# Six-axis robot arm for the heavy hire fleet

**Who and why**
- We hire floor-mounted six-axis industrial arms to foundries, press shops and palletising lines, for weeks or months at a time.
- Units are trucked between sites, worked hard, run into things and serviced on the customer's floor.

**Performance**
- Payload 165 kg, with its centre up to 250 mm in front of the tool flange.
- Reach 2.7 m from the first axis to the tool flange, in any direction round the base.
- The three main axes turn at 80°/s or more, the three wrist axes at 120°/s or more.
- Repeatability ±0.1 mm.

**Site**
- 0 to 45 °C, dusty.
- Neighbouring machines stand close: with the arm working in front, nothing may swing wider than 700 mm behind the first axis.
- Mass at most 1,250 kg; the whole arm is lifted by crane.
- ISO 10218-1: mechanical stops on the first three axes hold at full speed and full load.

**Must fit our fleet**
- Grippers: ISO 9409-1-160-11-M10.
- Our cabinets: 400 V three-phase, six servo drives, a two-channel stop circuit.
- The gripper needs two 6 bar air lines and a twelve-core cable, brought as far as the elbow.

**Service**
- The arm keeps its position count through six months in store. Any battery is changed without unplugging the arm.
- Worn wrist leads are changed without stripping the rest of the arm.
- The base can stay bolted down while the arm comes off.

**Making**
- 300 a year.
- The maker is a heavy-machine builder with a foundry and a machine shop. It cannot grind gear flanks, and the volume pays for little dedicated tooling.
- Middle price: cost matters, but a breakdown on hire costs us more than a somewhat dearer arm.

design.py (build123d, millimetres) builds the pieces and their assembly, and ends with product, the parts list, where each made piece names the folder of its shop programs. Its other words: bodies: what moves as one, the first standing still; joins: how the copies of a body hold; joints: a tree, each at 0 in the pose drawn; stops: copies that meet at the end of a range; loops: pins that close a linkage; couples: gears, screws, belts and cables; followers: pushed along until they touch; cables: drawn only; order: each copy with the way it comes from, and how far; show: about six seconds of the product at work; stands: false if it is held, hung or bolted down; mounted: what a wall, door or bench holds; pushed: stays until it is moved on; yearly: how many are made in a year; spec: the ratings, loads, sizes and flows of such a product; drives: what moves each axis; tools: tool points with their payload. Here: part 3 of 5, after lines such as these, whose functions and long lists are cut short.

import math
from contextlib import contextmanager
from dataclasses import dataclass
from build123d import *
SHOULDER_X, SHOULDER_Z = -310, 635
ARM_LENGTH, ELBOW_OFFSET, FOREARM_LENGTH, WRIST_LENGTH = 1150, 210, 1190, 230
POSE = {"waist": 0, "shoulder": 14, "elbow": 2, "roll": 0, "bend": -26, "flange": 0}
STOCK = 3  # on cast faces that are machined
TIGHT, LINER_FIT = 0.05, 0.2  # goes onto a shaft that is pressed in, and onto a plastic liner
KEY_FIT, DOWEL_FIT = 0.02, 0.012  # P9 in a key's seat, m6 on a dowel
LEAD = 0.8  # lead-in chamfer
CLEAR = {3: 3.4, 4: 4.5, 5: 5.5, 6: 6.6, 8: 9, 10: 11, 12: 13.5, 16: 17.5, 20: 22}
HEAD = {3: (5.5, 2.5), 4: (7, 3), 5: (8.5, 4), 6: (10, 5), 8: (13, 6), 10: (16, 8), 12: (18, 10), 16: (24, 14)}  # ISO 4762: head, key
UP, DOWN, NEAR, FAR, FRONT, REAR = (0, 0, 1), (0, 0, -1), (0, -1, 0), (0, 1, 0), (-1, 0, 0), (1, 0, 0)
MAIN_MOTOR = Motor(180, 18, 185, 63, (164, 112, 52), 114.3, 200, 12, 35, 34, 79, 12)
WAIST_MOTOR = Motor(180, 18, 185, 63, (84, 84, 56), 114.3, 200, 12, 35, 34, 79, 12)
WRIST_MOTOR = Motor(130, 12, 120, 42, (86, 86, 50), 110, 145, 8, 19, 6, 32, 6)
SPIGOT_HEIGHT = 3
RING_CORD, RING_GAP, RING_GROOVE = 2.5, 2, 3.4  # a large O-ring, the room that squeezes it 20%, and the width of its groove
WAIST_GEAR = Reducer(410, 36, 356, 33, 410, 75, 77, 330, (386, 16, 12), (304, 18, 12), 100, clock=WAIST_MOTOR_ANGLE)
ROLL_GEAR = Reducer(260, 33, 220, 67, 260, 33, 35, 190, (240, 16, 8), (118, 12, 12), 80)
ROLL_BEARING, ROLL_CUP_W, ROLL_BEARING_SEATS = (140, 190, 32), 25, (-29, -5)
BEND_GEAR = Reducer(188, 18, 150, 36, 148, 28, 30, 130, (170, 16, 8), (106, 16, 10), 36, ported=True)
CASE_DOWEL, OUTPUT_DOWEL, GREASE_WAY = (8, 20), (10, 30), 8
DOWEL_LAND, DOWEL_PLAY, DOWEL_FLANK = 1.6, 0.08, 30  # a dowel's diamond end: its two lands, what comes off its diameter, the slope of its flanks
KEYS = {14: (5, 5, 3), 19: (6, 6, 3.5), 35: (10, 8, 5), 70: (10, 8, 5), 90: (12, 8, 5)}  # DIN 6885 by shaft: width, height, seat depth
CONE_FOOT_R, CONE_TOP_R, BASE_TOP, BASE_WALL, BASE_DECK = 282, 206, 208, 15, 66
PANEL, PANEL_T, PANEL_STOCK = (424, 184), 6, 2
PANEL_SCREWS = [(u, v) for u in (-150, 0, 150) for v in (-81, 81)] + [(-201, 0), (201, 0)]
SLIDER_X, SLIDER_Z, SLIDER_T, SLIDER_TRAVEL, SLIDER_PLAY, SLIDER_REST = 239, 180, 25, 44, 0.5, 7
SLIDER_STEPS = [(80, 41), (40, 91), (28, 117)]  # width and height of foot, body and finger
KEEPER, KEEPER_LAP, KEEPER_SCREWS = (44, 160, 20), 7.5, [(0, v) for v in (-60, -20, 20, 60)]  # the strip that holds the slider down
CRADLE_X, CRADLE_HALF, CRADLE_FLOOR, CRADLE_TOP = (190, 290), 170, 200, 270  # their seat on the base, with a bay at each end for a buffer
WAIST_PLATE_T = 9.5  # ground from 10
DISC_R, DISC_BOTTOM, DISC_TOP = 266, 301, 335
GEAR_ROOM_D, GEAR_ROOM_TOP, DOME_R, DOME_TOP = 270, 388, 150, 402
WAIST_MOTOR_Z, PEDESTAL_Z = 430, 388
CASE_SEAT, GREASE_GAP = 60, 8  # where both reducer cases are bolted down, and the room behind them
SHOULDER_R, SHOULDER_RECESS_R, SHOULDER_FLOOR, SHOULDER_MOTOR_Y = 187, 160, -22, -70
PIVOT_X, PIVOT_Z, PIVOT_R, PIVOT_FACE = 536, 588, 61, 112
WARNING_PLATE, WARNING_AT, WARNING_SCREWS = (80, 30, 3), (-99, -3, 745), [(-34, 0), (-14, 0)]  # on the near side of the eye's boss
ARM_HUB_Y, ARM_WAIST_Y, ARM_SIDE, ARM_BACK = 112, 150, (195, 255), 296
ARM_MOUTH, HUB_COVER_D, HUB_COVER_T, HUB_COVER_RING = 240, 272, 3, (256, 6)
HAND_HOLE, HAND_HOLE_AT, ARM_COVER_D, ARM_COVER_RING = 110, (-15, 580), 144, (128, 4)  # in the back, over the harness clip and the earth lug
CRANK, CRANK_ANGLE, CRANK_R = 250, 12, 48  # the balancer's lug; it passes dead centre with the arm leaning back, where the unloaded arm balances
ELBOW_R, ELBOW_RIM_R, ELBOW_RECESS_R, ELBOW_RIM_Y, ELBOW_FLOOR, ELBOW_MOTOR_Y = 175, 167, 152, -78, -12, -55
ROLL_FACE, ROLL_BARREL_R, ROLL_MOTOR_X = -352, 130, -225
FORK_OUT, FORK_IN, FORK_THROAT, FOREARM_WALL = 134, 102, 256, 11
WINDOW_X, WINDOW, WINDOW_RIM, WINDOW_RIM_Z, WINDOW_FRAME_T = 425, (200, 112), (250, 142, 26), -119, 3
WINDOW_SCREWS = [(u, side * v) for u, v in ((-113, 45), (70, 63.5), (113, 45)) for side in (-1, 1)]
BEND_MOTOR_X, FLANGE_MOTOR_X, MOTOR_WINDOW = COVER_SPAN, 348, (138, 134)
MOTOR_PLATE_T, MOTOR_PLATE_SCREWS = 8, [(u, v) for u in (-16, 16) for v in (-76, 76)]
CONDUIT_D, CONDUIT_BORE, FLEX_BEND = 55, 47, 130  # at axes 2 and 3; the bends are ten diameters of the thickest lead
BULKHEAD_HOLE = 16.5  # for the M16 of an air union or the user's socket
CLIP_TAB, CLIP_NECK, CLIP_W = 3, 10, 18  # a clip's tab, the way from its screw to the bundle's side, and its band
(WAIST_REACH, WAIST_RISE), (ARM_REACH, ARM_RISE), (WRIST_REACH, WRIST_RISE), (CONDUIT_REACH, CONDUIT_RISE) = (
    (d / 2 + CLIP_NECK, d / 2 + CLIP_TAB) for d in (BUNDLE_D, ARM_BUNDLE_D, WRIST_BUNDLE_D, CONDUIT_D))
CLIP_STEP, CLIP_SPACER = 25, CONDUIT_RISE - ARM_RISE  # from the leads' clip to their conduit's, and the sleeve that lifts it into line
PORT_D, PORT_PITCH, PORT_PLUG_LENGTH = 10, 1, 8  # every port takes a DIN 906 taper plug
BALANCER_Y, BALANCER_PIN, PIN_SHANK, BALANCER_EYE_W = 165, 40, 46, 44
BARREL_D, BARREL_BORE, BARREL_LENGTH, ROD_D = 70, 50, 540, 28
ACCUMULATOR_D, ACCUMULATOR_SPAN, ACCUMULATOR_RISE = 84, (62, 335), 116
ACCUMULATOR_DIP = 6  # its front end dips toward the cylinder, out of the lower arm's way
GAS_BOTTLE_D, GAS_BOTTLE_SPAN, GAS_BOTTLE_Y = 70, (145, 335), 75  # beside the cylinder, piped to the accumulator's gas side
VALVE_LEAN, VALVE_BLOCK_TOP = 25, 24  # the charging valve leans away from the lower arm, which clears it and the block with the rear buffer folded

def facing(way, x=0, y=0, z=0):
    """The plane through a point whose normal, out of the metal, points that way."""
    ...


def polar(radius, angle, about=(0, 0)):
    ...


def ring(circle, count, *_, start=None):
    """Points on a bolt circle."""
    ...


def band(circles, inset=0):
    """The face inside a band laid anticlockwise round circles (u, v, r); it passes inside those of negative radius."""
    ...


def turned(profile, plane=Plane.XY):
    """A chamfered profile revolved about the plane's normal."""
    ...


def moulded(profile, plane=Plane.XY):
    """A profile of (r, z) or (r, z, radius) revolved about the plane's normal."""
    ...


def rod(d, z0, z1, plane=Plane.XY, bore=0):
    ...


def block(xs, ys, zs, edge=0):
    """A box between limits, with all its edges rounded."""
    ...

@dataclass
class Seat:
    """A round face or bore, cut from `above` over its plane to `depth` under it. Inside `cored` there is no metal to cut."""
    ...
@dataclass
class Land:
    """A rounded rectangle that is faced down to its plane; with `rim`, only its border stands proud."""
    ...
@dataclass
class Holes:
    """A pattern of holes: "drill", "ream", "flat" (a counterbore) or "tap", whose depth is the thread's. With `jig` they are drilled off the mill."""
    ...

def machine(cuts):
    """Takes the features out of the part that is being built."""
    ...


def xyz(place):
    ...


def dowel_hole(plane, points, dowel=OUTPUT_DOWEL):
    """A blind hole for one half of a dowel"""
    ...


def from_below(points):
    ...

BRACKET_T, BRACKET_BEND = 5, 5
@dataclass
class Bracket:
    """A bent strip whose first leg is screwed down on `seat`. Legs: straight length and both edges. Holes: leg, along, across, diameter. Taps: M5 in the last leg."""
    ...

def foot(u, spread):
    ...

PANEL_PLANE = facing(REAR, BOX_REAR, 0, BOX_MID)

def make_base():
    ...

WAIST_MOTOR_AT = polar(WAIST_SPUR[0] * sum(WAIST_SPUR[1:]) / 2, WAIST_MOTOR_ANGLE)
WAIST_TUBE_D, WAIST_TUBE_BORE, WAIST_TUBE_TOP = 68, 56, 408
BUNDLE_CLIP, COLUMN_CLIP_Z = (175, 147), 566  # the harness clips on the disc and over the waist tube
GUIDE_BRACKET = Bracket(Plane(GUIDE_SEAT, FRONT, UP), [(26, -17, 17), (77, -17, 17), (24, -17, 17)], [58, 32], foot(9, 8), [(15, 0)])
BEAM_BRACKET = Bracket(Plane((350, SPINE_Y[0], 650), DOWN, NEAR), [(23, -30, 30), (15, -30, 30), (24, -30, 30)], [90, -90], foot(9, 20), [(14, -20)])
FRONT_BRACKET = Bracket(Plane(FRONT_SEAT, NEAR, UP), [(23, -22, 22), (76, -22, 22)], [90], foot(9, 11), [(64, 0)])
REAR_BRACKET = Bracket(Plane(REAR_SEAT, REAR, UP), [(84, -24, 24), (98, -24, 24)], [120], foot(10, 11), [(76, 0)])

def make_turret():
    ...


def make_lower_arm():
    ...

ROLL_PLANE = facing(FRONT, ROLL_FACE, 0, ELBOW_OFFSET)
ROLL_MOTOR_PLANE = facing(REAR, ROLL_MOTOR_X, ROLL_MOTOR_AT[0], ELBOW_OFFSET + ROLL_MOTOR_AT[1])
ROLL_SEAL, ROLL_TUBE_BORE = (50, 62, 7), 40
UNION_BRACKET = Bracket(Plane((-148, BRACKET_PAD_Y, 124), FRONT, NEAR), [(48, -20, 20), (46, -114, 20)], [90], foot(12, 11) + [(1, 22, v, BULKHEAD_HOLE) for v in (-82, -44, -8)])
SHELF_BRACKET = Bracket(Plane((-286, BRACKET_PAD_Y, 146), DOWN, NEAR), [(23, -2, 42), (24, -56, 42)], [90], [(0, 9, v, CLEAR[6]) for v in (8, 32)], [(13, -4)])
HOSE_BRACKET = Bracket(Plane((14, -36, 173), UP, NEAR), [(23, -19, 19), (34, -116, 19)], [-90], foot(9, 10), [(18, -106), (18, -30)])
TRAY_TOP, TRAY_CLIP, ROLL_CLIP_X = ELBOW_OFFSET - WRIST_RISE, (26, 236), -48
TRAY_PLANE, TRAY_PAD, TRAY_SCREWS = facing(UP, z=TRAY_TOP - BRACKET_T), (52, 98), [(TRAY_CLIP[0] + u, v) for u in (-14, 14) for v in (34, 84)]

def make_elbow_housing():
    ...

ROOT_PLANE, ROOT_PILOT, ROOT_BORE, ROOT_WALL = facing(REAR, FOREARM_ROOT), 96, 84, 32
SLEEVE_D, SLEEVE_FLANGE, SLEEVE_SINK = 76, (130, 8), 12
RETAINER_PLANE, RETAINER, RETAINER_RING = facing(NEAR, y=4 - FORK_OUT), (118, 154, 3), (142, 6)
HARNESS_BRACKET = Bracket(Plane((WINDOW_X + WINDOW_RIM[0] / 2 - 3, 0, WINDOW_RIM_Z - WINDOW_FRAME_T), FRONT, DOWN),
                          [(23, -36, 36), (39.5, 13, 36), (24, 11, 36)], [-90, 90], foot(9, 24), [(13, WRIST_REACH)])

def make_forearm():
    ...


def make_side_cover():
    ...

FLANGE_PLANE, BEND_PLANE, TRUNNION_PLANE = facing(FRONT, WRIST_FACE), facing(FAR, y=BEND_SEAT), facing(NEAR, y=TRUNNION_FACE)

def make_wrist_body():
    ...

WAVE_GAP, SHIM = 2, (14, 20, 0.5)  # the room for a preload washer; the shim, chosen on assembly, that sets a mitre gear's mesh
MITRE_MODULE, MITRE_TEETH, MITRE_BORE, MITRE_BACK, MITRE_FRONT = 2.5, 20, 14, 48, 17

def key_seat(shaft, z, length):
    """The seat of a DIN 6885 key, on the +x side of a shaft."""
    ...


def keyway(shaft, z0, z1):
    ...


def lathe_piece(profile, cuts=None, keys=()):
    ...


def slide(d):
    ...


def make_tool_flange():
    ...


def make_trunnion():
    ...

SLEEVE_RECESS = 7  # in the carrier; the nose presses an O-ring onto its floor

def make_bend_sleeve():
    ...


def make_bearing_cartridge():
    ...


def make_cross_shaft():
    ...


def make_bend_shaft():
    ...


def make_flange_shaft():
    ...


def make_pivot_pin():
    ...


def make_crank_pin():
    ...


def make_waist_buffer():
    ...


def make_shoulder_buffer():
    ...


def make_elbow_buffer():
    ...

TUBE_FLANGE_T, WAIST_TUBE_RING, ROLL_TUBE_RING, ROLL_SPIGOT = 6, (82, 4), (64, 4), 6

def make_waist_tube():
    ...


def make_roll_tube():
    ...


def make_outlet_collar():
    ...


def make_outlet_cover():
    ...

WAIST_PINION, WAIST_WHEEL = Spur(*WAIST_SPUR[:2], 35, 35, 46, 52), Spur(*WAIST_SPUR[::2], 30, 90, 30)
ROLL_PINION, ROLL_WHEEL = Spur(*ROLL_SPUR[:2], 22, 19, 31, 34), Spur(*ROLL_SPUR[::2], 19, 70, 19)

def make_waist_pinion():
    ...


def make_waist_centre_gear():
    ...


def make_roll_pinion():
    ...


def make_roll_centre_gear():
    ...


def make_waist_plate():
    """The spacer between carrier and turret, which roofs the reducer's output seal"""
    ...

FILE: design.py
SLIDER_CUTS = {"keeper groove": Land(facing(UP, 0, CRADLE_FLOOR - SLIDER_Z + KEEPER[2] / 2 + SLIDER_PLAY, SLIDER_T - KEEPER_LAP - SLIDER_PLAY),
                                     SLIDER_STEPS[0][0] + 44, KEEPER[2] + 4 * SLIDER_PLAY, 10, KEEPER_LAP + SLIDER_PLAY)}
KEEPER_CUTS = {"screws": Holes(facing(UP, z=KEEPER[2]), KEEPER_SCREWS, CLEAR[12], KEEPER[2], through=True, jig=True)}


def stop_slider_outline():
    with BuildSketch() as outline:
        for width, height in SLIDER_STEPS:
            Rectangle(width, height, align=(Align.CENTER, Align.MIN))
        fillet(outline.vertices(), 2.5)
    return outline.sketch


def make_stop_slider():
    """Its foot runs in the base's track"""
    with BuildPart() as slider:
        extrude(stop_slider_outline(), amount=SLIDER_T)
        machine(SLIDER_CUTS)
    return slider.part


def stop_keeper_outline():
    with BuildSketch() as outline:
        RectangleRounded(*KEEPER[:2], 4)
    return outline.sketch


def make_stop_keeper():
    """It reaches into the slider's groove and keeps it from tipping"""
    with BuildPart() as keeper:
        extrude(stop_keeper_outline(), amount=KEEPER[2])
        machine(KEEPER_CUTS)
    return keeper.part


def make_window_frame():
    with BuildPart() as frame:
        with BuildSketch():
            RectangleRounded(*WINDOW_RIM)
            RectangleRounded(*WINDOW, 20, mode=Mode.SUBTRACT)
            with Locations(*WINDOW_SCREWS):
                Circle(CLEAR[5] / 2, mode=Mode.SUBTRACT)
            with Locations(*[(HARNESS_BRACKET.seat.origin.X - WINDOW_X - u, v) for u, v in HARNESS_BRACKET.threads().points]):
                Circle(CLEAR[6] / 2, mode=Mode.SUBTRACT)
        extrude(amount=WINDOW_FRAME_T)
    return frame.part


def make_bearing_retainer():
    """Holds the fork bearing's outer ring against its shoulder"""
    with BuildPart() as retainer:
        with BuildSketch():
            Circle(RETAINER[1] / 2)
            Circle(RETAINER[0] / 2, mode=Mode.SUBTRACT)
            with Locations(*ring(*RETAINER_RING)):
                Circle(CLEAR[5] / 2, mode=Mode.SUBTRACT)
        extrude(amount=RETAINER[2])
    return retainer.part


SWIVEL_D, SWIVEL_THREAD, SWIVEL_H, SWIVEL_HOLE, SWIVEL_SOCKET = 63, 11, 43, 63.6, 25  # the M63 x 1.5 fitting in which a conduit's end turns
SWIVEL_MOUTH = ARM_BACK + 2 + HUB_COVER_T + SWIVEL_H


def make_hub_cover():
    with BuildPart() as cover:
        with BuildSketch():
            Circle(HUB_COVER_D / 2)
            Circle(SWIVEL_HOLE / 2, mode=Mode.SUBTRACT)
            with Locations(*ring(*HUB_COVER_RING)):
                Circle(CLEAR[6] / 2, mode=Mode.SUBTRACT)
        extrude(amount=HUB_COVER_T)
    return cover.part


def make_arm_cover():
    """It shuts the hand hole"""
    with BuildPart() as cover:
        with BuildSketch():
            Circle(ARM_COVER_D / 2)
            with Locations(*ring(*ARM_COVER_RING)):
                Circle(CLEAR[6] / 2, mode=Mode.SUBTRACT)
        extrude(amount=HUB_COVER_T)
    return cover.part


def make_warning_plate():
    """Its laser-marked words forbid lifting by the turret's eye with the arm on"""
    with BuildPart() as plate:
        with BuildSketch():
            RectangleRounded(*WARNING_PLATE[:2], 4)
            with Locations(*WARNING_SCREWS):
                Circle(CLEAR[5] / 2, mode=Mode.SUBTRACT)
        extrude(amount=WARNING_PLATE[2])
    return plate.part


# The couplings of the wrist's leads: the place of each motor's power (0) and encoder (1) socket, and their mounting threads
COUPLING_PLACES, COUPLING_MOUNTS = {("bend", 0): (21, 18), ("flange", 1): (21, -18), ("bend", 1): (52, 18), ("flange", 0): (52, -18)}, (20, 16)
COUPLING_BRACKET = Bracket(Plane((TRAY_CLIP[0], 151, TRAY_TOP), NEAR, UP), [(23, -36, 36), (68, -36, 36)], [90],
                           foot(9, 26) + [(1, u, v, COUPLING_MOUNTS[line] + 0.5) for (_, line), (u, v) in COUPLING_PLACES.items()])
TRAY = [(ROLL_CLIP_X - 12, 10), (62, 10), (62, 274), (-22, 274), (-22, 36), (ROLL_CLIP_X - 12, 36)]
TRAY_CUTS = {name: Holes(facing(UP, z=BRACKET_T), points, d, BRACKET_T, "tap", through=True, jig=True) for name, d, points in (
    ("clip thread", 5, [(TRAY_CLIP[0] - ARM_REACH, TRAY_CLIP[1])]), ("conduit clip thread", 5, [(TRAY_CLIP[0] - CONDUIT_REACH, TRAY_CLIP[1] + CLIP_STEP)]),
    ("roll clip thread", 5, [(ROLL_CLIP_X, WRIST_REACH)]), ("bracket threads", 6, [xyz(place)[:2] for place in COUPLING_BRACKET.threads().places()]))}


def harness_tray_outline():
    with BuildSketch() as outline:
        Polygon(*TRAY, align=None)
        fillet(outline.vertices(), 6)
        with Locations(*TRAY_SCREWS):
            Circle(CLEAR[6] / 2, mode=Mode.SUBTRACT)
    return outline.sketch


def make_harness_tray():
    with BuildPart() as tray:
        extrude(harness_tray_outline(), amount=BRACKET_T)
        machine(TRAY_CUTS)
    return tray.part


# Cut-out and threads of a size 24 B heavy-duty bulkhead housing
SOCKETS, SOCKET_CUTOUT, SOCKET_SCREWS = [(-122, 0), (-56, 0)], (35, 112), [(u, v) for u in (-16, 16) for v in (-65, 65)]
BOARD_AT, BOARD, BOARD_LIFT = (80, 0), (90, 64, 1.6), 10
BOARD_HEADERS = [((k - 2.5) * 10.5, -22) for k in range(6)]  # one for each encoder
USER_INLETS = [(166, v) for v in (-44, -12, 24)]  # two air unions and the user's socket
BOARD_SCREWS = [(u, v) for u in (-40, 40) for v in (-27, 27)]
LID, LID_WINDOW, LID_SCREWS = (132, 100), (96, 70), [(u, v) for u in (-56, 56) for v in (-40, 40)]
CELL_Y, CELL_PEGS = 12, [(-23.25, 6), (23.25, -6)]  # the pegs of an AA cell holder
PANEL_CUTS = {
    "socket screws": Holes(facing(UP, z=PANEL_T), [(x + u, y + v) for x, y in SOCKETS for u, v in SOCKET_SCREWS], 4, PANEL_T, "tap", through=True, jig=True),
    "lid screws": Holes(facing(UP, *BOARD_AT, PANEL_T), LID_SCREWS, 4, PANEL_T, "tap", through=True, jig=True),
    "earth screws": Holes(facing(DOWN), [(-20, v) for v in (-47, 0, 47)], 5, PANEL_T, "tap", through=True, jig=True),
}
LID_CUTS = {"standoffs": Holes(facing(DOWN), BOARD_SCREWS, 3, PANEL_T, "tap", through=True, jig=True),
            "screws": Holes(facing(DOWN), LID_SCREWS, CLEAR[4], PANEL_T, through=True, jig=True)}


def connector_plate_outline():
    with BuildSketch() as outline:
        RectangleRounded(*PANEL, 44)
        with Locations(*PANEL_SCREWS):
            Circle(CLEAR[6] / 2, mode=Mode.SUBTRACT)
        with Locations(*SOCKETS):
            RectangleRounded(*SOCKET_CUTOUT, 2, mode=Mode.SUBTRACT)
        with Locations(BOARD_AT):
            RectangleRounded(*LID_WINDOW, 3, mode=Mode.SUBTRACT)
        with Locations(*USER_INLETS):
            Circle(BULKHEAD_HOLE / 2, mode=Mode.SUBTRACT)
    return outline.sketch


def make_connector_plate():
    with BuildPart() as plate:
        extrude(connector_plate_outline(), amount=PANEL_T)
        machine(PANEL_CUTS)
    return plate.part


def battery_lid_outline():
    with BuildSketch() as outline:
        RectangleRounded(*LID, 10)
    return outline.sketch


def make_battery_lid():
    """It carries the battery board, so that the cell is changed with the connector plate in place"""
    with BuildPart() as lid:
        extrude(battery_lid_outline(), amount=PANEL_T)
        machine(LID_CUTS)
    return lid.part


def make_battery_board():
    with BuildPart() as board:
        with BuildSketch():
            Rectangle(*BOARD[:2])
            with Locations(*BOARD_SCREWS):
                Circle(1.6, mode=Mode.SUBTRACT)
            with Locations((0, CELL_Y)), Locations(*CELL_PEGS):
                Circle(1.32, mode=Mode.SUBTRACT)
        extrude(amount=BOARD[2])
    return board.part


MOTOR_PLATE_R, MOTOR_PLATE, BELT_TAKE_UP = 90, (148, 174), 6
MOTOR_PLATE_CUTS = {"spigot": Seat(facing(DOWN), WRIST_MOTOR.spigot, MOTOR_PLATE_T + 0.5, WRIST_MOTOR.spigot - 4, 0, fit=True),
                    "motor screws": Holes(facing(DOWN), ring(WRIST_MOTOR.circle, 4), WRIST_MOTOR.screw, MOTOR_PLATE_T, "tap", through=True)}


def motor_plate_outline():
    with BuildSketch() as outline:
        Circle(MOTOR_PLATE_R)
        Rectangle(*MOTOR_PLATE, mode=Mode.INTERSECT)
        Circle(WRIST_MOTOR.spigot / 2 - 1, mode=Mode.SUBTRACT)
        with Locations(*MOTOR_PLATE_SCREWS):  # slots, to tension the belt
            SlotCenterToCenter(BELT_TAKE_UP, CLEAR[6], mode=Mode.SUBTRACT)
    return outline.sketch


def make_motor_plate():
    with BuildPart() as plate:
        extrude(motor_plate_outline(), amount=MOTOR_PLATE_T)
        machine(MOTOR_PLATE_CUTS)
    return plate.part


# ================================================================ bent brackets
def bent_bracket(bracket):
    t, r = BRACKET_T, BRACKET_BEND
    with BuildPart() as part:
        for k, (length, v0, v1) in enumerate(bracket.legs):
            with BuildSketch(bracket.leg(k)):
                with Locations((0, v0)):
                    Rectangle(length, v1 - v0, align=Align.MIN)
                for _, u, v, d in (h for h in bracket.holes if h[0] == k):
                    with Locations((u, v)):
                        Circle(d / 2, mode=Mode.SUBTRACT)
            extrude(amount=t)
        for k, angle in enumerate(bracket.bends):
            leg, (v0, v1), length = bracket.leg(k), bracket.span(k), bracket.legs[k][0]
            with BuildSketch(Plane(leg.from_local_coords((length, v0, 0)), x_dir=leg.y_dir, z_dir=leg.x_dir)):
                Rectangle(v1 - v0, t, align=Align.MIN)
            revolve(axis=Axis(leg.from_local_coords((length, 0, t + r if angle > 0 else -r)), leg.y_dir * -angle), revolution_arc=abs(angle))
        machine(bracket.cuts())
    return part.part


def make_guide_bracket():
    return bent_bracket(GUIDE_BRACKET)


def make_beam_bracket():
    return bent_bracket(BEAM_BRACKET)


def make_front_bracket():
    return bent_bracket(FRONT_BRACKET)


def make_rear_bracket():
    return bent_bracket(REAR_BRACKET)


def make_union_bracket():
    return bent_bracket(UNION_BRACKET)


def make_shelf_bracket():
    return bent_bracket(SHELF_BRACKET)


def make_hose_bracket():
    return bent_bracket(HOSE_BRACKET)


def make_coupling_bracket():
    return bent_bracket(COUPLING_BRACKET)


def make_harness_bracket():
    return bent_bracket(HARNESS_BRACKET)


# ================================================================ bought: servo motors
POWER_SOCKET, WRIST_SOCKET, SMALL_SOCKET = (28, 26, 14), (17, 7, 6), (12, 6, 5)  # thread, height, length of thread
PLUGS = {POWER_SOCKET: (36, 24, 62), WRIST_SOCKET: (21, 10, 32), SMALL_SOCKET: (15, 7, 26)}  # diameter, elbow over the socket's end, length of the tail


def sockets(motor):
    """The power socket and the encoder socket of a motor: where each stands, and its size."""
    if motor is WRIST_MOTOR:
        return [(facing(REAR, motor.cap[0] / 2, 0, motor.stator + motor.brake + z), size) for z, size in ((14, WRIST_SOCKET), (36, SMALL_SOCKET))]
    return [(facing(REAR, motor.square / 2, -14, 140), POWER_SOCKET), (facing(REAR, motor.square / 2, -50, 165), SMALL_SOCKET)]


def eye_cuts(motor, parts=("stator", "brake")):
    """The threads for lifting eyes: in stator and brake of a small motor, in the brake of a large one."""
    planes = {WRIST_MOTOR: {"stator": facing(REAR, motor.square / 2, 0, 55), "brake": facing(REAR, motor.square / 2, 0, 142)},
              MAIN_MOTOR: {"brake": facing(NEAR, -42, -motor.square / 2, 225)}}.get(motor, {})
    return {part: Holes(plane, [(0, 0)], 5, 10, "tap") for part, plane in planes.items() if part in parts}


def motor_section(motor, grooves=True):
    with BuildSketch() as section:
        Rectangle(motor.square, motor.square)
        Circle(motor.circle / 2 + (0.7 if grooves else 1.3) * motor.screw, mode=Mode.INTERSECT)
        with PolarLocations(motor.circle / 2, 4, 45):
            if grooves:
                with Locations((15, 0)):
                    SlotCenterToCenter(30, HEAD[motor.screw][0] + 5, mode=Mode.SUBTRACT)
            else:
                Circle(CLEAR[motor.screw] / 2, mode=Mode.SUBTRACT)
    return section.sketch


def motor_stator(motor):
    with BuildPart() as stator:
        extrude(motor_section(motor, grooves=False), amount=motor.flange)
        extrude(Plane.XY.offset(motor.flange + 22) * motor_section(motor), amount=motor.stator - motor.flange - 22)
        chamfer(stator.edges().group_by(Axis.Z)[-1], 1)
        add(rod(motor.square - 8, motor.flange, motor.flange + 22))
        add(turned([(0, -SPIGOT_HEIGHT), (slide(motor.spigot), -SPIGOT_HEIGHT, 0.5), (slide(motor.spigot), 0), (0, 0)]))
        add([rod(motor.shaft + 6, -5, motor.stator), rod(motor.square / 2 + 1, 30, motor.stator - 15)], mode=Mode.SUBTRACT)
        for plane, (d, height, _) in sockets(motor) * (motor is not WRIST_MOTOR):
            with BuildSketch(plane):
                RectangleRounded(d + 12, d + 12, 4)
            extrude(amount=height / 8)
            add(rod(d, 0, height, plane))
        machine(eye_cuts(motor, ["stator"]))
    return stator.part


def motor_brake(motor):
    with BuildPart() as brake:
        extrude(Plane.XY.offset(motor.stator) * motor_section(motor), amount=motor.brake)
        chamfer(brake.edges().group_by(Axis.Z)[-1], 1.5)
        add(rod(motor.shaft + 6, 0, 400), mode=Mode.SUBTRACT)
        machine(eye_cuts(motor, ["brake"]))
    return brake.part


def motor_encoder(motor):
    foot = motor.stator + motor.brake
    with BuildPart() as encoder:
        with BuildSketch(Plane.XY.offset(foot)):
            RectangleRounded(*motor.cap[:2], 8)
        extrude(amount=motor.cap[2])
        fillet(encoder.edges().group_by(Axis.Z)[-1], 3)
        add(rod(60, foot, foot + 25), mode=Mode.SUBTRACT)
        for plane, (d, height, _) in sockets(motor) * (motor is WRIST_MOTOR):
            add(rod(d, 0, height, plane))
    return encoder.part


def motor_key(motor):
    return motor.shaft, -(motor.shoulder + motor.reach) / 2, 20 if motor is WRIST_MOTOR else 36


def motor_rotor(motor):
    r, journal, core, tail = slide(motor.shaft), slide(motor.shaft + 6), motor.square / 4, motor.stator + motor.brake + 15
    return lathe_piece([(0, -motor.reach), (r, -motor.reach, LEAD), (r, -motor.shoulder), (journal, -motor.shoulder), (journal, 30.05), (core, 30.05),
                        (core, motor.stator - 15.05), (journal, motor.stator - 15.05), (journal, tail), (0, tail)], rotor_cuts(motor), [motor_key(motor)])


def rotor_cuts(motor):
    return {"end thread": Holes(facing(DOWN, z=-motor.reach), [(0, 0)], motor.end_screw, 2.5 * motor.end_screw, "tap")}


def elbow_plug(socket, plug):
    """An angled circular plug; z = 0 is the end of its socket and the cable leaves along +x."""
    (thread, _, grip), (d, rise, tail) = socket, plug
    with BuildPart() as part:
        add(turned([(thread / 2, -grip), (d / 2, -grip, 0.5), (d / 2, rise * 0.4, 0.5), (0.42 * d, rise * 0.4), (0.42 * d, rise), (0, rise), (0, 0), (thread / 2, 0)]))
        with Locations((0, 0, rise)):
            Sphere(0.46 * d)
        add(turned([(0, 0), (0.4 * d, 0), (0.4 * d, tail * 0.6), (0.47 * d, tail * 0.6), (0.47 * d, tail, 1), (0, tail)], facing(REAR, z=rise)))
    return part.part


COUPLING_NECK, COUPLING_NOSE, COUPLING_BACK, STRAIGHT_PLUG = 11, 18, 20, 36  # a panel socket's mounting thread, end and back, and its plug's length


def coupling_socket(socket, mount):
    """It goes through its plate from behind, where its flange lies on z = 0."""
    with BuildPart() as part:
        with BuildSketch():
            RegularPolygon(mount / 2 + 2, 6, major_radius=False)
        extrude(amount=-4)
        add(turned([(0, -COUPLING_BACK), (0.4 * mount, -COUPLING_BACK, 1), (0.4 * mount, 0), (mount / 2, 0), (mount / 2, COUPLING_NECK, 0.5),
                    (socket[0] / 2, COUPLING_NECK), (socket[0] / 2, COUPLING_NOSE, 0.5), (0, COUPLING_NOSE)]))
    return part.part


def straight_plug(socket):
    """z = 0 is the end of its socket."""
    (thread, _, grip), d = socket, PLUGS[socket][0]
    return lathe_piece([(thread / 2, -grip), (d / 2, -grip, 0.5), (d / 2, 8, 0.5), (0.42 * d, 8), (0.42 * d, STRAIGHT_PLUG - 10), (0.47 * d, STRAIGHT_PLUG - 10),
                        (0.47 * d, STRAIGHT_PLUG, 1), (0, STRAIGHT_PLUG), (0, 0), (thread / 2, 0)])


# ================================================================ bought: cycloidal reducers
RACE, LID_T, RING_Z = 4, 5, -7  # the main bearing's rib, a back plate, the O-ring on the pilot
WAIST_SKIRT = BASE_DECK - WAIST_GEAR.back  # the track of the seal in the base
# Hollow ones: spigot and its height, tube, ring of the tube's screws, depth of the screw heads
HOLLOW = {WAIST_GEAR: (GEAR_ROOM_D + 2 * STOCK, WAIST_PLATE_T + 8, WAIST_TUBE_D, WAIST_TUBE_RING, 60), ROLL_GEAR: (ROOT_PILOT, ROLL_SPIGOT, ROLL_SEAL[0], ROLL_TUBE_RING, 13)}
WAIST_WHEEL_Z = WAIST_MOTOR_Z - WAIST_MOTOR.reach + 2
ROLL_WHEEL_X = ROLL_MOTOR_X - WRIST_MOTOR.shoulder - ROLL_PINION.length


def case_cuts(gear):
    return {"screws": Holes(facing(UP, z=gear.flange), ring(*gear.case_ring), CLEAR[gear.case_ring[2]], gear.flange, through=True),
            "dowel": dowel_hole(facing(DOWN), [(gear.case_ring[0] / 2, 0)], CASE_DOWEL)}


def reducer_case(gear):
    bore, pilot, floor = gear.carrier / 2, slide(gear.pilot), gear.pilot / 2 - 0.8 * RING_CORD
    top = [(gear.outer / 2, gear.top, 1)] if gear in HOLLOW else [(gear.outer / 2, gear.flange, 1), (gear.nose / 2, gear.flange), (gear.nose / 2, gear.top, 1)]
    (z0, z1), rib = (ROLL_BEARING_SEATS, -RACE) if gear is ROLL_GEAR else ((0, gear.flange - 4), RACE)
    with BuildPart() as case:
        add(turned([(bore, -gear.back), (pilot, -gear.back, 1), (pilot, RING_Z - 1.7), (floor, RING_Z - 1.7), (floor, RING_Z + 1.7), (pilot, RING_Z + 1.7), (pilot, 0),
                    (gear.outer / 2, 0, 1), *top, (bore, gear.top), (bore, z1), (bore + rib, z1), (bore + rib, z0), (bore, z0)]))
        machine(case_cuts(gear))
        if gear is BEND_GEAR:  # its back plate is open to the wrist's grease room
            with BuildSketch(Plane.XY.offset(-gear.back)):
                Circle(bore)
                with PolarLocations(bore - 20, 6):
                    Circle(16, mode=Mode.SUBTRACT)
            extrude(amount=LID_T)
        if gear is WAIST_GEAR:  # its screws sit in open notches
            with BuildSketch(Plane.XY.offset(gear.flange)):
                with PolarLocations(gear.outer / 2, gear.case_ring[1], 180 / gear.case_ring[1]):
                    RectangleRounded(52, 46, 10)
            extrude(amount=gear.top, mode=Mode.SUBTRACT)
    return case.part


def carrier_cuts(gear):
    face = facing(UP, z=gear.face)
    if gear not in HOLLOW:  # its grease way leads from the output face to the cycloid discs
        return {"screws": Holes(face, gear.screws, gear.output_ring[2], 1.75 * gear.output_ring[2] + 2, "tap"), "dowel": dowel_hole(face, gear.dowel),
                "grease way": Holes(face, gear.port or [(0, 0)], GREASE_WAY, gear.face + gear.back, through=True)}
    _, spigot, _, tube_ring, sunk = HOLLOW[gear]
    back, points = facing(DOWN, z=-gear.back), from_below(gear.screws)
    return {"screws": Holes(back.offset(-sunk), points, CLEAR[12], gear.back + gear.face - sunk, through=True),
            "heads": Holes(back, points, 20, sunk, "flat", above=WAIST_SKIRT), "dowel": dowel_hole(face, gear.dowel),
            "tube screws": Holes(back if gear is WAIST_GEAR else face.offset(spigot), ring(*tube_ring), 5, 12, "tap")}


def reducer_carrier(gear):
    r, core, back, face = slide(gear.carrier), gear.core / 2, (LID_T + 1) * (gear is BEND_GEAR) - gear.back, gear.face
    skirt = [(r - 28, back), (r - 28, back - WAIST_SKIRT), (r, back - WAIST_SKIRT, 1.5)] if gear is WAIST_GEAR else [(r, back)]
    outside = [*skirt, (r, 0.05), (r + RACE, 0.05), (r + RACE, gear.flange - 4.05), (r, gear.flange - 4.05), (r, face, LEAD)]
    if gear is ROLL_GEAR:  # its two flanges hold the cones of the taper rollers together
        (bore, _, width), (z0, z1) = ROLL_BEARING, ROLL_BEARING_SEATS
        outside = [(r - 14, back), (r - 14, z0 - width), (bore / 2, z0 - width), (bore / 2, z1 + width), (r, z1 + width), (r, face, LEAD)]
    mesh = [(core, 12), (core + RACE, 12), (core + RACE, 0), (core, 0)]  # where the input gear runs
    if gear in HOLLOW:
        spigot, height, tube = HOLLOW[gear][:3]
        above, below = ([(core, face + height)], [(core, -8), (tube / 2, -8), (tube / 2, back)]) if gear is WAIST_GEAR else ([(tube / 2, face + height), (tube / 2, 20), (core, 20)], [(core, back)])
        inside = [(slide(spigot), face), (slide(spigot), face + height, LEAD), *above, *mesh, *below]
    elif gear is BEND_GEAR:  # driven from the output's side
        inside = [(SLEEVE_D / 2, face), (SLEEVE_D / 2, face - SLEEVE_RECESS), (core, face - SLEEVE_RECESS), *mesh, (core, back)]
    else:
        inside = [(0, face), (0, 24), (core, 24), *mesh, (core, back)]
    return lathe_piece(outside + inside, carrier_cuts(gear))


def taper_ring(cup):
    bore, d, width = ROLL_BEARING
    small, large = d / 2 - 9 + 0.02 * cup, d / 2 - 3 + 0.02 * cup
    rest = [(d / 2, ROLL_CUP_W), (d / 2, 0, 1)] if cup else [(d / 2 - 12, width), (bore / 2, width, 1), (bore / 2, 0)]
    return lathe_piece([(small, 0), (large, ROLL_CUP_W), *rest])


def input_gear(gear, z0, z1, shaft, mouth, deep):
    """The input gear of a solid reducer, with a keyed socket at its end `mouth`."""
    r, span = slide(gear.core), sorted((mouth, mouth + (deep if mouth == z0 else -deep)))
    with BuildPart() as part:
        add(turned([(0, z0), (r, z0, 0.5), (r, 0.05), (r + RACE, 0.05), (r + RACE, 11.95), (r, 11.95), (r, z1, 0.5), (0, z1)]))
        add([rod(shaft, *span), keyway(shaft, *span)], mode=Mode.SUBTRACT)
    return part.part


WAIST_INPUT_KEY = (WAIST_WHEEL.bore, WAIST_WHEEL_Z - BASE_TOP + WAIST_WHEEL.width / 2, 28)
ROLL_INPUT_KEY = (ROLL_WHEEL.bore, ROLL_FACE - ROLL_WHEEL_X - ROLL_WHEEL.width / 2, 16)


def hollow_input(gear, wheel, key):
    """The hollow input shaft, with the seat of the centre gear."""
    r, bore, (_, z, _) = slide(gear.core), HOLLOW[gear][2] + 4, key
    shoulder = z - math.copysign(wheel.width / 2, z)
    with BuildPart() as part:
        add(rod(2 * r, *sorted((shoulder, 6 - math.copysign(12, z))), bore=bore))
        add(rod(2 * (r + RACE), 0.05, 11.95, bore=bore))
        add(rod(wheel.bore + TIGHT, z - wheel.width / 2, z + wheel.width / 2, bore=bore))
        add(key_seat(*key), mode=Mode.SUBTRACT)
    return part.part


# ================================================================ bought: balancer, along -x from its rear pin
def balancer_length(lean):
    """From pin to pin, with the lower arm leaning back by so many degrees."""
    return math.dist(polar(CRANK, CRANK_ANGLE - lean, (SHOULDER_X, SHOULDER_Z)), (PIVOT_X, PIVOT_Z))


BALANCER_SHUT, BALANCER_STROKE, PISTON_T, GLAND_T = 590, 340, 50, 70
BALANCER_CHARGE, ACCUMULATOR_LITRES, GAS_BOTTLE_LITRES = 170, 1, 0.5  # bar and litres of nitrogen at dead centre, which set its working pull
BALANCER_PULL = 41000  # N on its pins in an overrun: warm, and drawn right out by a fast move into the front buffer


def balancer_eye():
    return turned([(BALANCER_PIN / 2, -BALANCER_EYE_W / 2, 1), (40, -BALANCER_EYE_W / 2, 3), (40, BALANCER_EYE_W / 2, 3), (BALANCER_PIN / 2, BALANCER_EYE_W / 2, 1)], facing(FAR))


def accumulator():
    """With its saddle, its valve block and their fittings."""
    (rear, front), bottle = ACCUMULATOR_SPAN, ACCUMULATOR_D / 2
    with BuildPart() as unit:
        add(moulded([(0, rear), (bottle, rear, 8), (bottle, front, 8), (0, front)], facing(FRONT, z=ACCUMULATOR_RISE)))
        add(block((-front - 80, -front + 5), (-24, 24), (45, ACCUMULATOR_RISE + VALVE_BLOCK_TOP), 5))  # valve block between cylinder and accumulator
        add(block((-rear - 70, -rear - 40), (-18, 18), (30, ACCUMULATOR_RISE - 30)))
        add(moulded([(0, 0), (22, 0), (11, 22), (12, 44, 8), (0, 44)], Plane(Pos(-180, 0, ACCUMULATOR_RISE) * Rot(VALVE_LEAN, 0, 0)).offset(bottle - 8)))  # charging valve
        add(turned([(0, 0), (8, 0), (8, 30), (20, 30, 1), (20, 50, 1), (0, 50)], facing(FAR, -front - 55, 0, ACCUMULATOR_RISE)))  # pressure gauge
        add(rod(20, 0, 34, facing(FAR, -front - 18, 0, ACCUMULATOR_RISE)))  # burst disc
    return unit.part


def make_balancer_barrel():
    r, (rear, front), bottle = BARREL_D / 2, GAS_BOTTLE_SPAN, GAS_BOTTLE_D / 2
    with BuildPart() as barrel:
        add(balancer_eye())
        add(turned([(0, 30), (20, 30), (20, 56), (r, 56, 6), (r, BARREL_LENGTH, 4), (0, BARREL_LENGTH)], facing(FRONT)))
        add(Rot(0, -ACCUMULATOR_DIP, 0) * accumulator())
        add(moulded([(0, rear), (bottle, rear, 8), (bottle, front, 8), (0, front)], facing(FRONT, y=GAS_BOTTLE_Y)))
        add(block((-front - 35, -front + 5), (0, GAS_BOTTLE_Y + 18), (-18, 18), 5))  # the gas bottle's port block
        add(block((-rear - 55, -rear - 25), (0, GAS_BOTTLE_Y), (-18, 18)))  # the gas bottle's saddle
        add(rod(BARREL_BORE, BARREL_LENGTH - GLAND_T - BALANCER_STROKE - PISTON_T, BARREL_LENGTH - GLAND_T, facing(FRONT)), mode=Mode.SUBTRACT)
        add(rod(ROD_D, BARREL_LENGTH - GLAND_T, BARREL_LENGTH, facing(FRONT)), mode=Mode.SUBTRACT)
    return barrel.part


def make_balancer_rod():
    piston = BALANCER_SHUT + BALANCER_STROKE - BARREL_LENGTH + GLAND_T
    with BuildPart() as part:
        add(balancer_eye())
        add(turned([(0, 30), (slide(ROD_D), 30), (slide(ROD_D), piston), (slide(BARREL_BORE), piston), (slide(BARREL_BORE), piston + PISTON_T), (0, piston + PISTON_T)], facing(REAR)))
    return part.part


# ================================================================ bought: belts, pulleys, mitre gears
BELT_PITCH, BELT_W, PULLEY_TEETH, PULLEY_LENGTH = 8, 21, 25, 27  # high-torque 8M
PULLEY_R, BELT_LAND, BELT_MID = PULLEY_TEETH * BELT_PITCH / (2 * math.pi), 0.69, 15


def make_pulley():
    with BuildPart() as pulley:
        with BuildSketch(Plane.XY.offset(BELT_MID)):
            Circle(PULLEY_R - BELT_LAND)
            with PolarLocations(PULLEY_R, PULLEY_TEETH):
                SlotCenterToCenter(3, 5.6, mode=Mode.SUBTRACT)
        extrude(amount=BELT_W / 2 + 0.5, both=True)
        add([rod(2 * PULLEY_R + 7, z, z + 1) for z in (3, PULLEY_LENGTH - 1)] + [rod(26, 0, 3)])
        add([rod(WRIST_MOTOR.shaft, 0, PULLEY_LENGTH), keyway(WRIST_MOTOR.shaft, 0, PULLEY_LENGTH)], mode=Mode.SUBTRACT)
    return pulley.part


def belt(span):
    """Round two pulleys at x = 0 and x = span."""
    count = round(2 * span / BELT_PITCH) + PULLEY_TEETH
    quarter, r = math.pi * PULLEY_R / 2, PULLEY_R - 1.5

    def tooth(s):
        run = min(max(s - quarter, 0), span)
        return polar(r, 180 - math.degrees((s - run) / PULLEY_R), (run, 0))

    upper = [tooth(k * BELT_PITCH) for k in range(count // 2 + 1)]
    with BuildPart() as part:
        with BuildSketch():
            with Locations((span / 2, 0)):
                SlotCenterToCenter(span, 2 * PULLEY_R + 3.4)
                SlotCenterToCenter(span, 2 * (PULLEY_R - BELT_LAND), mode=Mode.SUBTRACT)
            with Locations(*upper, *[(u, -v) for u, v in upper[1:-1]]):
                Circle(2.5)
        extrude(amount=BELT_W / 2, both=True)
    return part.part


MITRE_HUB, MITRE_SCREW_Z = 40, 40
MITRE_CUTS = {"set screw": Holes(facing(FAR, 0, MITRE_HUB / 2, MITRE_SCREW_Z), [(0, 0)], 6, MITRE_HUB / 2 - 5, "tap", through=True)}

def make_mitre_gear():
    """The apex of its pitch cone is the origin, and a tooth lies on +x."""
    m, r, lean = MITRE_MODULE, MITRE_MODULE * MITRE_TEETH / 2, math.sqrt(0.5)
    root, toe = (r - 1.25 * m * lean, r + 1.25 * m * lean), 0.68
    with BuildPart(mode=Mode.PRIVATE) as tooth:
        for f in (1, toe):
            with BuildSketch(Plane((r * f, 0, r * f), x_dir=(1, 0, -1), z_dir=(1, 0, 1))):
                with BuildLine():
                    flanks = [ThreePointArc(*[(h * m * f, side * w * m * f) for h, w in ((-1.5, 0.93), (0, 0.75), (1, 0.32))]) for side in (-1, 1)]
                    for end in (0, 1):
                        Line(flanks[0] @ end, flanks[1] @ end)
                make_face()
        loft(ruled=True)
    with BuildPart() as gear:
        add(turned([(MITRE_BORE / 2, MITRE_FRONT), (root[0] * MITRE_FRONT / root[1], MITRE_FRONT), (root[0] * 1.02, root[1] * 1.02), (MITRE_HUB / 2, 31), (MITRE_HUB / 2, MITRE_BACK, 1), (MITRE_BORE / 2, MITRE_BACK)]))
        with PolarLocations(0, MITRE_TEETH):
            add(tooth.part)
        add(keyway(MITRE_BORE, 0, MITRE_BACK), mode=Mode.SUBTRACT)
        machine(MITRE_CUTS)
    return gear.part


# ================================================================ bought: standard parts
def cap_screw(d, length):
    head, key = HEAD[d]
    with BuildPart() as screw:
        add(turned([(0, -length), (d / 2, -length, 0.1 * d), (d / 2, 0), (head / 2, 0), (head / 2, d, 0.1 * d), (0, d)]))
        with BuildSketch(Plane.XY.offset(d)):
            RegularPolygon(key / 2, 6, major_radius=False)
        extrude(amount=-0.55 * d, mode=Mode.SUBTRACT)
    return screw.part


def make_button_screw():
    """ISO 7380 M6 x 16."""
    with BuildPart() as screw:
        with BuildSketch(Plane.XZ):
            with BuildLine():
                Polyline((2.1, 3.3), (0, 3.3), (0, -16), (2.4, -16), (3, -15.4), (3, 0), (5.25, 0), (5.25, 0.5))
                RadiusArc((5.25, 0.5), (2.1, 3.3), -5.6)
            make_face()
        revolve(axis=Axis.Z)
        with BuildSketch(Plane.XY.offset(3.3)):
            RegularPolygon(2, 6, major_radius=False)
        extrude(amount=-2.1, mode=Mode.SUBTRACT)
    return screw.part


def set_screw(d, length):
    with BuildPart() as screw:
        add(turned([(0, -length), (d / 2, -length, 0.15 * d), (d / 2, 0, 0.05 * d), (0, 0)]))
        with BuildSketch():
            RegularPolygon(d / 4, 6, major_radius=False)
        extrude(amount=-0.4 * d, mode=Mode.SUBTRACT)
    return screw.part


def parallel_key(shaft, length):
    with BuildPart() as key:
        with BuildSketch(Plane.YZ):
            SlotOverall(length, KEYS[shaft][0] + KEY_FIT, rotation=90)
        extrude(amount=KEYS[shaft][1])
    return key.part


def bearing_ring(size, outer):
    bore, d, width = size
    r, play = (bore + 0.32 * (d - bore)) / 2, 0.02 * outer
    track = [(r + play + rib, z) for rib, z in ((0, 0), (0, 4 - play), (2, 4 - play), (2, width - 4 + play), (0, width - 4 + play), (0, width))]
    return lathe_piece([(d / 2, 0, 0.3), (d / 2, width, 0.3), *track[::-1]] if outer else [*track, (bore / 2, width, 0.3), (bore / 2, 0, 0.3)])


def make_wave_washer():
    """Three waves, drawn 0.15 into each of the faces that it presses."""
    strip, swing = 0.5, (WAVE_GAP + 0.3 - 0.5) / 2
    rims = [Edge.make_spline([(*polar(r, a), (WAVE_GAP - strip) / 2 + swing * math.cos(math.radians(3 * a))) for a in range(0, 360, 15)], periodic=True) for r in (17, 20.5)]
    with BuildPart() as spring:
        add(Solid.extrude(Face.make_surface_from_curves(*rims), (0, 0, strip)))
    return spring.part


def dowel_pin(d, length, shank):
    """A round shank and a diamond end, whose lands look along y; the hole in that end is the thread for a puller."""
    r, tip, end = (d + DOWEL_FIT) / 2, (d - DOWEL_PLAY) / 2, length - shank
    slope = math.tan(math.radians(DOWEL_FLANK))
    half = DOWEL_LAND / 2 + slope * math.sqrt(tip ** 2 - (DOWEL_LAND / 2) ** 2)
    with BuildPart() as pin:
        add(turned([(0, -length), (r, -length, 0.1 * d), (r, -end), (tip, -end), (tip, 0, 0.1 * d), (0.2 * d, 0), (0.2 * d, -d), (0, -d)]))
        with BuildSketch():
            Circle(d)
            Polygon((half, 0), (0, half / slope), (-half, 0), (0, -half / slope), align=None, mode=Mode.SUBTRACT)
        extrude(amount=-end, mode=Mode.SUBTRACT)
    return pin.part


def make_port_plug():
    """DIN 906 M10 x 1: its thread tapers 1 in 16, so that it binds flush with the face."""
    r = PORT_D / 2 + TIGHT
    with BuildPart() as plug:
        add(turned([(0, -PORT_PLUG_LENGTH), (r - PORT_PLUG_LENGTH / 32, -PORT_PLUG_LENGTH, 0.6), (r, 0, 0.4), (0, 0)]))
        with BuildSketch():
            RegularPolygon(2.5, 6, major_radius=False)
        extrude(amount=-4, mode=Mode.SUBTRACT)
    return plug.part


def lip_seal(size):
    r, h, w = size[0] / 2, (size[1] - size[0]) / 2, size[2]
    return lathe_piece([(r + a * h, b * w) for a, b in ((0.25, 0), (0.93, 0), (1, 0.1), (1, 0.9), (0.93, 1), (0.74, 1), (0.74, 0.28), (0.36, 0.28), (0.36, 0.9), (0.23, 0.95), (0, 0.72), (0.22, 0.28))])


def o_ring(bore, cord):
    with BuildPart() as part:
        Torus((bore + cord) / 2, cord / 2)
    return part.part


def washer(bore, d, thickness):
    return lathe_piece([(bore / 2, 0), (d / 2, 0), (d / 2, thickness), (bore / 2, thickness)])


def circlip(groove, thickness, back, lug, hole):
    """DIN 471: widest at its back, with a lug on each side of the gap."""
    inner = groove / 2
    with BuildPart() as clip:
        with BuildSketch():
            with Locations((0, 0.2 * back)):
                Circle(inner + 0.8 * back)
            with Locations((0, 1 - inner - lug / 2)):
                RectangleRounded(2.7 * lug, lug + 2, 1.5)
            Circle(inner, mode=Mode.SUBTRACT)
            Rectangle(0.8 * lug, groove, align=(Align.CENTER, Align.MAX), mode=Mode.SUBTRACT)
            with Locations(*[(side * 0.88 * lug, -inner - 0.43 * lug) for side in (-1, 1)]):
                Circle(hole / 2, mode=Mode.SUBTRACT)
        extrude(amount=thickness)
    return clip.part


def make_motor_eye():
    with BuildPart() as eye:
        add(turned([(0, -8), (2.5, -8, 0.5), (2.5, 0), (6, 0), (6, 2), (1.5, 4), (0, 4)]))
        with Locations(Location((0, 0, 10), (0, 90, 0))):
            Torus(7, 2.5)
    return eye.part


def make_eye_bolt():
    """DIN 580 M20."""
    with BuildPart() as bolt:
        add(turned([(0, -30), (10, -30, 1), (10, 0), (20, 0), (20, 6), (5, 14), (0, 14)]))
        with Locations(Location((0, 0, 37), (90, 0, 0))):
            Torus(28, 8)
    return bolt.part


def make_conduit_swivel():
    """Its hexagon seats on z = 0 and its thread points down. It grips no lead, and its inner mouth is flared."""
    r, socket, floor = SWIVEL_D / 2, CONDUIT_D / 2 + 0.5, SWIVEL_H - SWIVEL_SOCKET - 1
    with BuildPart() as swivel:
        with BuildSketch():
            RegularPolygon(35, 6, major_radius=False)
            Circle(r, mode=Mode.SUBTRACT)
        extrude(amount=10)
        add(moulded([(r - 3, -SWIVEL_THREAD, 2), (r, -SWIVEL_THREAD), (r, 0), (r + 2, 0), (r + 2, SWIVEL_H, 2), (socket, SWIVEL_H, 2), (socket, floor),
                     (CONDUIT_BORE / 2, floor), (CONDUIT_BORE / 2, 6, 30)]))
    return swivel.part


def conduit(way):
    """Along a way that leaves its first point along y; its corrugations are left out"""
    with BuildPart() as part:
        with BuildLine():
            FilletPolyline(*way, radius=FLEX_BEND)
        with BuildSketch(facing(FAR, *way[0])):
            Circle(CONDUIT_D / 2)
            Circle(CONDUIT_BORE / 2, mode=Mode.SUBTRACT)
        sweep()
    return part.part


# Each conduit ends straight on its joint's axis. The elbow's swells out of its tray's line, to keep its bends
CONDUIT_END, CONDUIT_Y, CONDUIT_GRIP = SWIVEL_MOUTH - SWIVEL_SOCKET, SWIVEL_MOUTH + 50 + FLEX_BEND, CLIP_STEP - CLIP_W / 2 - 3
DISC_BUNDLE_Z, TRAY_BUNDLE_Z = DISC_TOP + CONDUIT_RISE, TRAY_TOP + CONDUIT_RISE
SWELL_X, SWELL_Z = polar(2 * FLEX_BEND + 1, math.degrees(math.atan2(TRAY_BUNDLE_Z, TRAY_CLIP[0])))
SHOULDER_CONDUIT = [(BUNDLE_CLIP[0], BUNDLE_CLIP[1] + CONDUIT_GRIP, DISC_BUNDLE_Z), (BUNDLE_CLIP[0], CONDUIT_Y, DISC_BUNDLE_Z),
                    (SHOULDER_X, CONDUIT_Y, SHOULDER_Z), (SHOULDER_X, CONDUIT_END, SHOULDER_Z)]
ELBOW_CONDUIT = [(0, CONDUIT_END, 0), (0, CONDUIT_Y, 0), (SWELL_X, CONDUIT_Y, SWELL_Z), (SWELL_X, 361, SWELL_Z),
                 (TRAY_CLIP[0], 302, TRAY_BUNDLE_Z), (TRAY_CLIP[0], TRAY_CLIP[1] + CONDUIT_GRIP, TRAY_BUNDLE_Z)]


def cable_bush(hole, bore, length):
    """Its rim lies on z = 0."""
    return lathe_piece([(bore / 2, -length), (hole / 2, -length, 1), (hole / 2, 0), (hole / 2 + 2.5, 0), (hole / 2 + 2.5, 2, 1), (bore / 2, 2, 1)])


LUG_T, LUG_END = 1.7, (18.25, 0, 2.75)  # its palm, and the mouth of its tube


def make_earth_lug():
    with BuildPart() as lug:
        with BuildSketch():
            add(band([(0, 0, 4.75), (10, 0, 2)]))
            Circle(2.65, mode=Mode.SUBTRACT)
        extrude(amount=LUG_T)
        add(rod(5.4, -8, 0, facing(REAR, *LUG_END), bore=3.8))
    return lug.part


HOSE_CLAMP, HOSE_D = (92, 30, 30), 10


def p_clip(d, width):
    with BuildPart() as clip:
        with BuildSketch(Plane.XZ):
            with Locations((-8, 0)):
                Rectangle(d / 2 + CLIP_NECK + 8, CLIP_TAB, align=Align.MIN)
            with Locations((d / 2 + CLIP_NECK, d / 2 + CLIP_TAB)):
                Circle(d / 2 + 2.5)
                Circle(d / 2, mode=Mode.SUBTRACT)
        extrude(amount=width / 2, both=True)
        Cylinder(CLEAR[5] / 2, 10, mode=Mode.SUBTRACT)
    return clip.part


def make_hose_clamp():
    length, width, height = HOSE_CLAMP
    with BuildPart() as clamp:
        add(block((-width / 2, width / 2), (-length / 2, length / 2), (0, height), 2))
        with BuildSketch(facing(REAR, z=height / 2)):
            SlotOverall(58, HOSE_D)
        extrude(amount=width, both=True, mode=Mode.SUBTRACT)
        with Locations((0, -38), (0, 38)):
            Cylinder(CLEAR[5] / 2, 2 * height, mode=Mode.SUBTRACT)
    return clamp.part


SOCKET_FLANGE, SOCKET_BACK, MODULE = 4, 22, (34.2, 14.7)
MODULE_PLACES = {axis: (k - 2.5) * MODULE[1] for k, axis in enumerate(("waist", "shoulder", "flange", "roll", "elbow", "bend"))}


def make_heavy_socket():
    """Size 24 B bulkhead housing with two locking levers and a frame for six modules."""
    with BuildPart() as socket:
        with BuildSketch():
            RectangleRounded(43, 140, 4)
            with Locations(*SOCKET_SCREWS):
                Circle(CLEAR[4] / 2, mode=Mode.SUBTRACT)
        extrude(amount=SOCKET_FLANGE)
        with BuildSketch():
            RectangleRounded(43, 118, 5)
            RectangleRounded(35, 108, 3, mode=Mode.SUBTRACT)
        extrude(amount=34)
        add(block((-16.5, 16.5), (-54, 54), (-SOCKET_BACK, 20)))
        for side in (-1, 1):
            with BuildSketch(Plane.YZ):
                Polygon(*[(side * v, h) for v, h in ((44, 14), (54, 12), (76, 44), (74, 52), (46, 66), (44, 62), (64, 48))][::side], align=None)
            extrude(amount=24.5, both=True)
        add([block((-21.5, 21.5), ys, (SOCKET_FLANGE, 70)) for ys in ((-80, -59), (59, 80))] + [block((-21.5, 21.5), (-60, 60), (34, 57)), block((-17.5, 17.5), (-54, 54), (20, 40))], mode=Mode.SUBTRACT)
        Box(MODULE[0], len(MODULE_PLACES) * MODULE[1], 2 * SOCKET_BACK + 2, mode=Mode.SUBTRACT)
    return socket.part


def make_socket_module():
    """The keyed end of one lead."""
    with BuildPart() as module:
        with BuildSketch(Plane.XY.offset(-SOCKET_BACK)) as section:
            Rectangle(MODULE[0], MODULE[1] - 0.3)
            chamfer(section.vertices()[0], 3)
        extrude(amount=SOCKET_BACK + 20)
    return module.part


def make_standoff():
    with BuildPart() as standoff:
        with BuildSketch():
            RegularPolygon(2.75, 6, major_radius=False)
        extrude(amount=BOARD_LIFT)
        add(rod(3, -PANEL_T, 0))
        add(rod(3, 3, BOARD_LIFT), mode=Mode.SUBTRACT)
    return standoff.part


UNION_BACK, USER_SOCKET_BACK = 48, 20


def make_user_socket():
    with BuildPart() as socket:
        with BuildSketch():
            RegularPolygon(10, 6, major_radius=False)
        extrude(amount=4)
        add(turned([(0, -USER_SOCKET_BACK), (6.5, -USER_SOCKET_BACK, 1), (6.5, -13), (8, -13, 0.5), (8, 2), (6, 2), (6, 16, 0.5), (4.2, 16), (4.2, 8), (0, 8)]))
    return socket.part


def make_air_union():
    with BuildPart() as union:
        with BuildSketch():
            RegularPolygon(11, 6, major_radius=False)
        extrude(amount=22)
        add(turned([(0, -UNION_BACK), (6.5, -UNION_BACK, 1), (6.5, -16), (8, -16, 0.5), (8, 40, 1), (6.5, 40), (6.5, 58, 1), (0, 58)]))
        Cylinder(5, 120, mode=Mode.SUBTRACT)
    return union.part


def panel_nut(d, spanner):
    with BuildPart() as nut:
        with BuildSketch():
            RegularPolygon(spanner / 2, 6, major_radius=False)
            Circle(d / 2, mode=Mode.SUBTRACT)
        extrude(amount=5)
    return nut.part


# ================================================================ the frames of the links, as posed
WORLD = Location()
ARM_AT = Pos(SHOULDER_X, 0, SHOULDER_Z) * Rot(0, POSE["shoulder"], 0)
ELBOW_AT = ARM_AT * Pos(0, 0, ARM_LENGTH) * Rot(0, POSE["elbow"], 0)
FOREARM_AT = ELBOW_AT * Pos(-FOREARM_LENGTH, 0, ELBOW_OFFSET)
WRIST_AT = FOREARM_AT * Rot(0, POSE["bend"], 0)
CRANK_X, CRANK_Z = polar(CRANK, CRANK_ANGLE - POSE["shoulder"], (SHOULDER_X, SHOULDER_Z))
BALANCER_AT = Pos(PIVOT_X, BALANCER_Y, PIVOT_Z) * Rot(0, math.degrees(math.atan2(CRANK_Z - PIVOT_Z, PIVOT_X - CRANK_X)), 0)
BALANCER_OUT = balancer_length(POSE["shoulder"]) - BALANCER_SHUT


def on(frame, way, x=0, y=0, z=0, turn=0):
    """A place in a link's frame whose z points that way."""
    return frame * facing(way, x, y, z).location * Rot(0, 0, turn)


def heading(place, way=UP):
    return [round(v, 6) for v in (place * Pos(*way)).position - place.position]


FLIP = Rot(180, 0, 0)
WAIST_AT, SHOULDER_AT, ELBOW_GEAR_AT = on(WORLD, UP, z=BASE_TOP), on(WORLD, FAR, SHOULDER_X, CASE_SEAT, SHOULDER_Z), on(ELBOW_AT, FAR, y=CASE_SEAT)
ROLL_AT, BEND_AT, FLANGE_AT = ELBOW_AT * ROLL_PLANE.location, WRIST_AT * BEND_PLANE.location, WRIST_AT * FLANGE_PLANE.location
PANEL_AT = PANEL_PLANE.location
# Each motor: its kind, its link, its place, and the way its two plugs are turned
MOTORS = {
    "waist": ("Waist motor", WAIST_MOTOR, "turret", on(WORLD, UP, *WAIST_MOTOR_AT, WAIST_MOTOR_Z, -90), (0, 0)),
    "shoulder": ("Main motor", MAIN_MOTOR, "turret", on(WORLD, NEAR, SHOULDER_X, SHOULDER_MOTOR_Y, SHOULDER_Z), (180, 180)),
    "elbow": ("Main motor", MAIN_MOTOR, "elbow housing", on(ELBOW_AT, NEAR, y=ELBOW_MOTOR_Y, turn=180), (-90, -90)),
    "roll": ("Wrist motor", WRIST_MOTOR, "elbow housing", ELBOW_AT * ROLL_MOTOR_PLANE.location * Rot(0, 0, 90), (180, 180)),
    "bend": ("Wrist motor", WRIST_MOTOR, "forearm", on(FOREARM_AT, NEAR, BEND_MOTOR_X, FORK_OUT, turn=-90), (180, 180)),
    "flange": ("Wrist motor", WRIST_MOTOR, "forearm", on(FOREARM_AT, FAR, FLANGE_MOTOR_X, -FORK_OUT, turn=90), (180, 180)),
}

# ================================================================ list of pieces
WHITE, BLACK = "#e6e7e8 paint", "#1b1b1c paint"
IRON, CAST_ALUMINIUM, SHEET, PLATE = "ductile iron", "aluminium A356", "mild steel S235", "structural steel S355"
C45, ALLOY, GEAR_STEEL, WEAR_PLATE = "steel C45", "alloy steel 42CrMo4", "case-hardening steel 16MnCr5", "wear steel 450 HB"
PIECES, MAKERS = {}, {}


def made(maker, material, finish):
    folder = maker.__name__.removeprefix("make_")
    name = folder.replace("_", " ").capitalize()
    PIECES[name], MAKERS[name] = {"folder": folder, "material": material, "finish": finish}, maker


def bought(name, sold_as, maker, *sizes, **data):
    PIECES[name], MAKERS[name] = {"bought": sold_as, **data}, lambda: maker(*sizes)
    return name


def tapped(cuts):
    return [thread for cut in cuts.values() if cut.kind == "tap" for thread in cut.threads()]


def thread(male, d, pitch, z0, z1, plane=Plane.XY):
    return {"male": male, "d": d, "pitch": pitch, "from": xyz(plane.offset(z0).origin), "to": xyz(plane.offset(z1).origin)}


made(make_base, IRON, BLACK)
for maker in (make_turret, make_lower_arm, make_elbow_housing, make_wrist_body):
    made(maker, IRON, WHITE)
for maker in (make_forearm, make_side_cover):
    made(maker, CAST_ALUMINIUM, WHITE)
for maker in (make_hub_cover, make_outlet_cover, make_window_frame, make_guide_bracket, make_beam_bracket, make_front_bracket, make_rear_bracket, make_union_bracket, make_shelf_bracket, make_hose_bracket,
              make_arm_cover, make_harness_tray, make_coupling_bracket, make_harness_bracket, make_shoulder_buffer, make_elbow_buffer):
    made(maker, SHEET, WHITE)
for maker in (make_waist_plate, make_connector_plate, make_battery_lid, make_waist_buffer):
    made(maker, SHEET, BLACK)
for maker in (make_waist_pinion, make_waist_centre_gear, make_roll_pinion, make_roll_centre_gear):
    made(maker, GEAR_STEEL, "steel")
for maker in (make_trunnion, make_bend_sleeve, make_bearing_cartridge, make_waist_tube, make_roll_tube):
    made(maker, C45, "steel")
for maker in (make_cross_shaft, make_bend_shaft, make_flange_shaft, make_pivot_pin, make_crank_pin):
    made(maker, ALLOY, "steel")
made(make_tool_flange, ALLOY, "blackened steel")
made(make_warning_plate, SHEET, "#f2b705 paint")
for maker in (make_motor_plate, make_bearing_retainer):
    made(maker, SHEET, "zinc steel")
made(make_stop_slider, WEAR_PLATE, "blackened steel")
made(make_stop_keeper, PLATE, "blackened steel")
made(make_outlet_collar, "aluminium 6061-T6", WHITE)
made(make_battery_board, "FR4", "green")
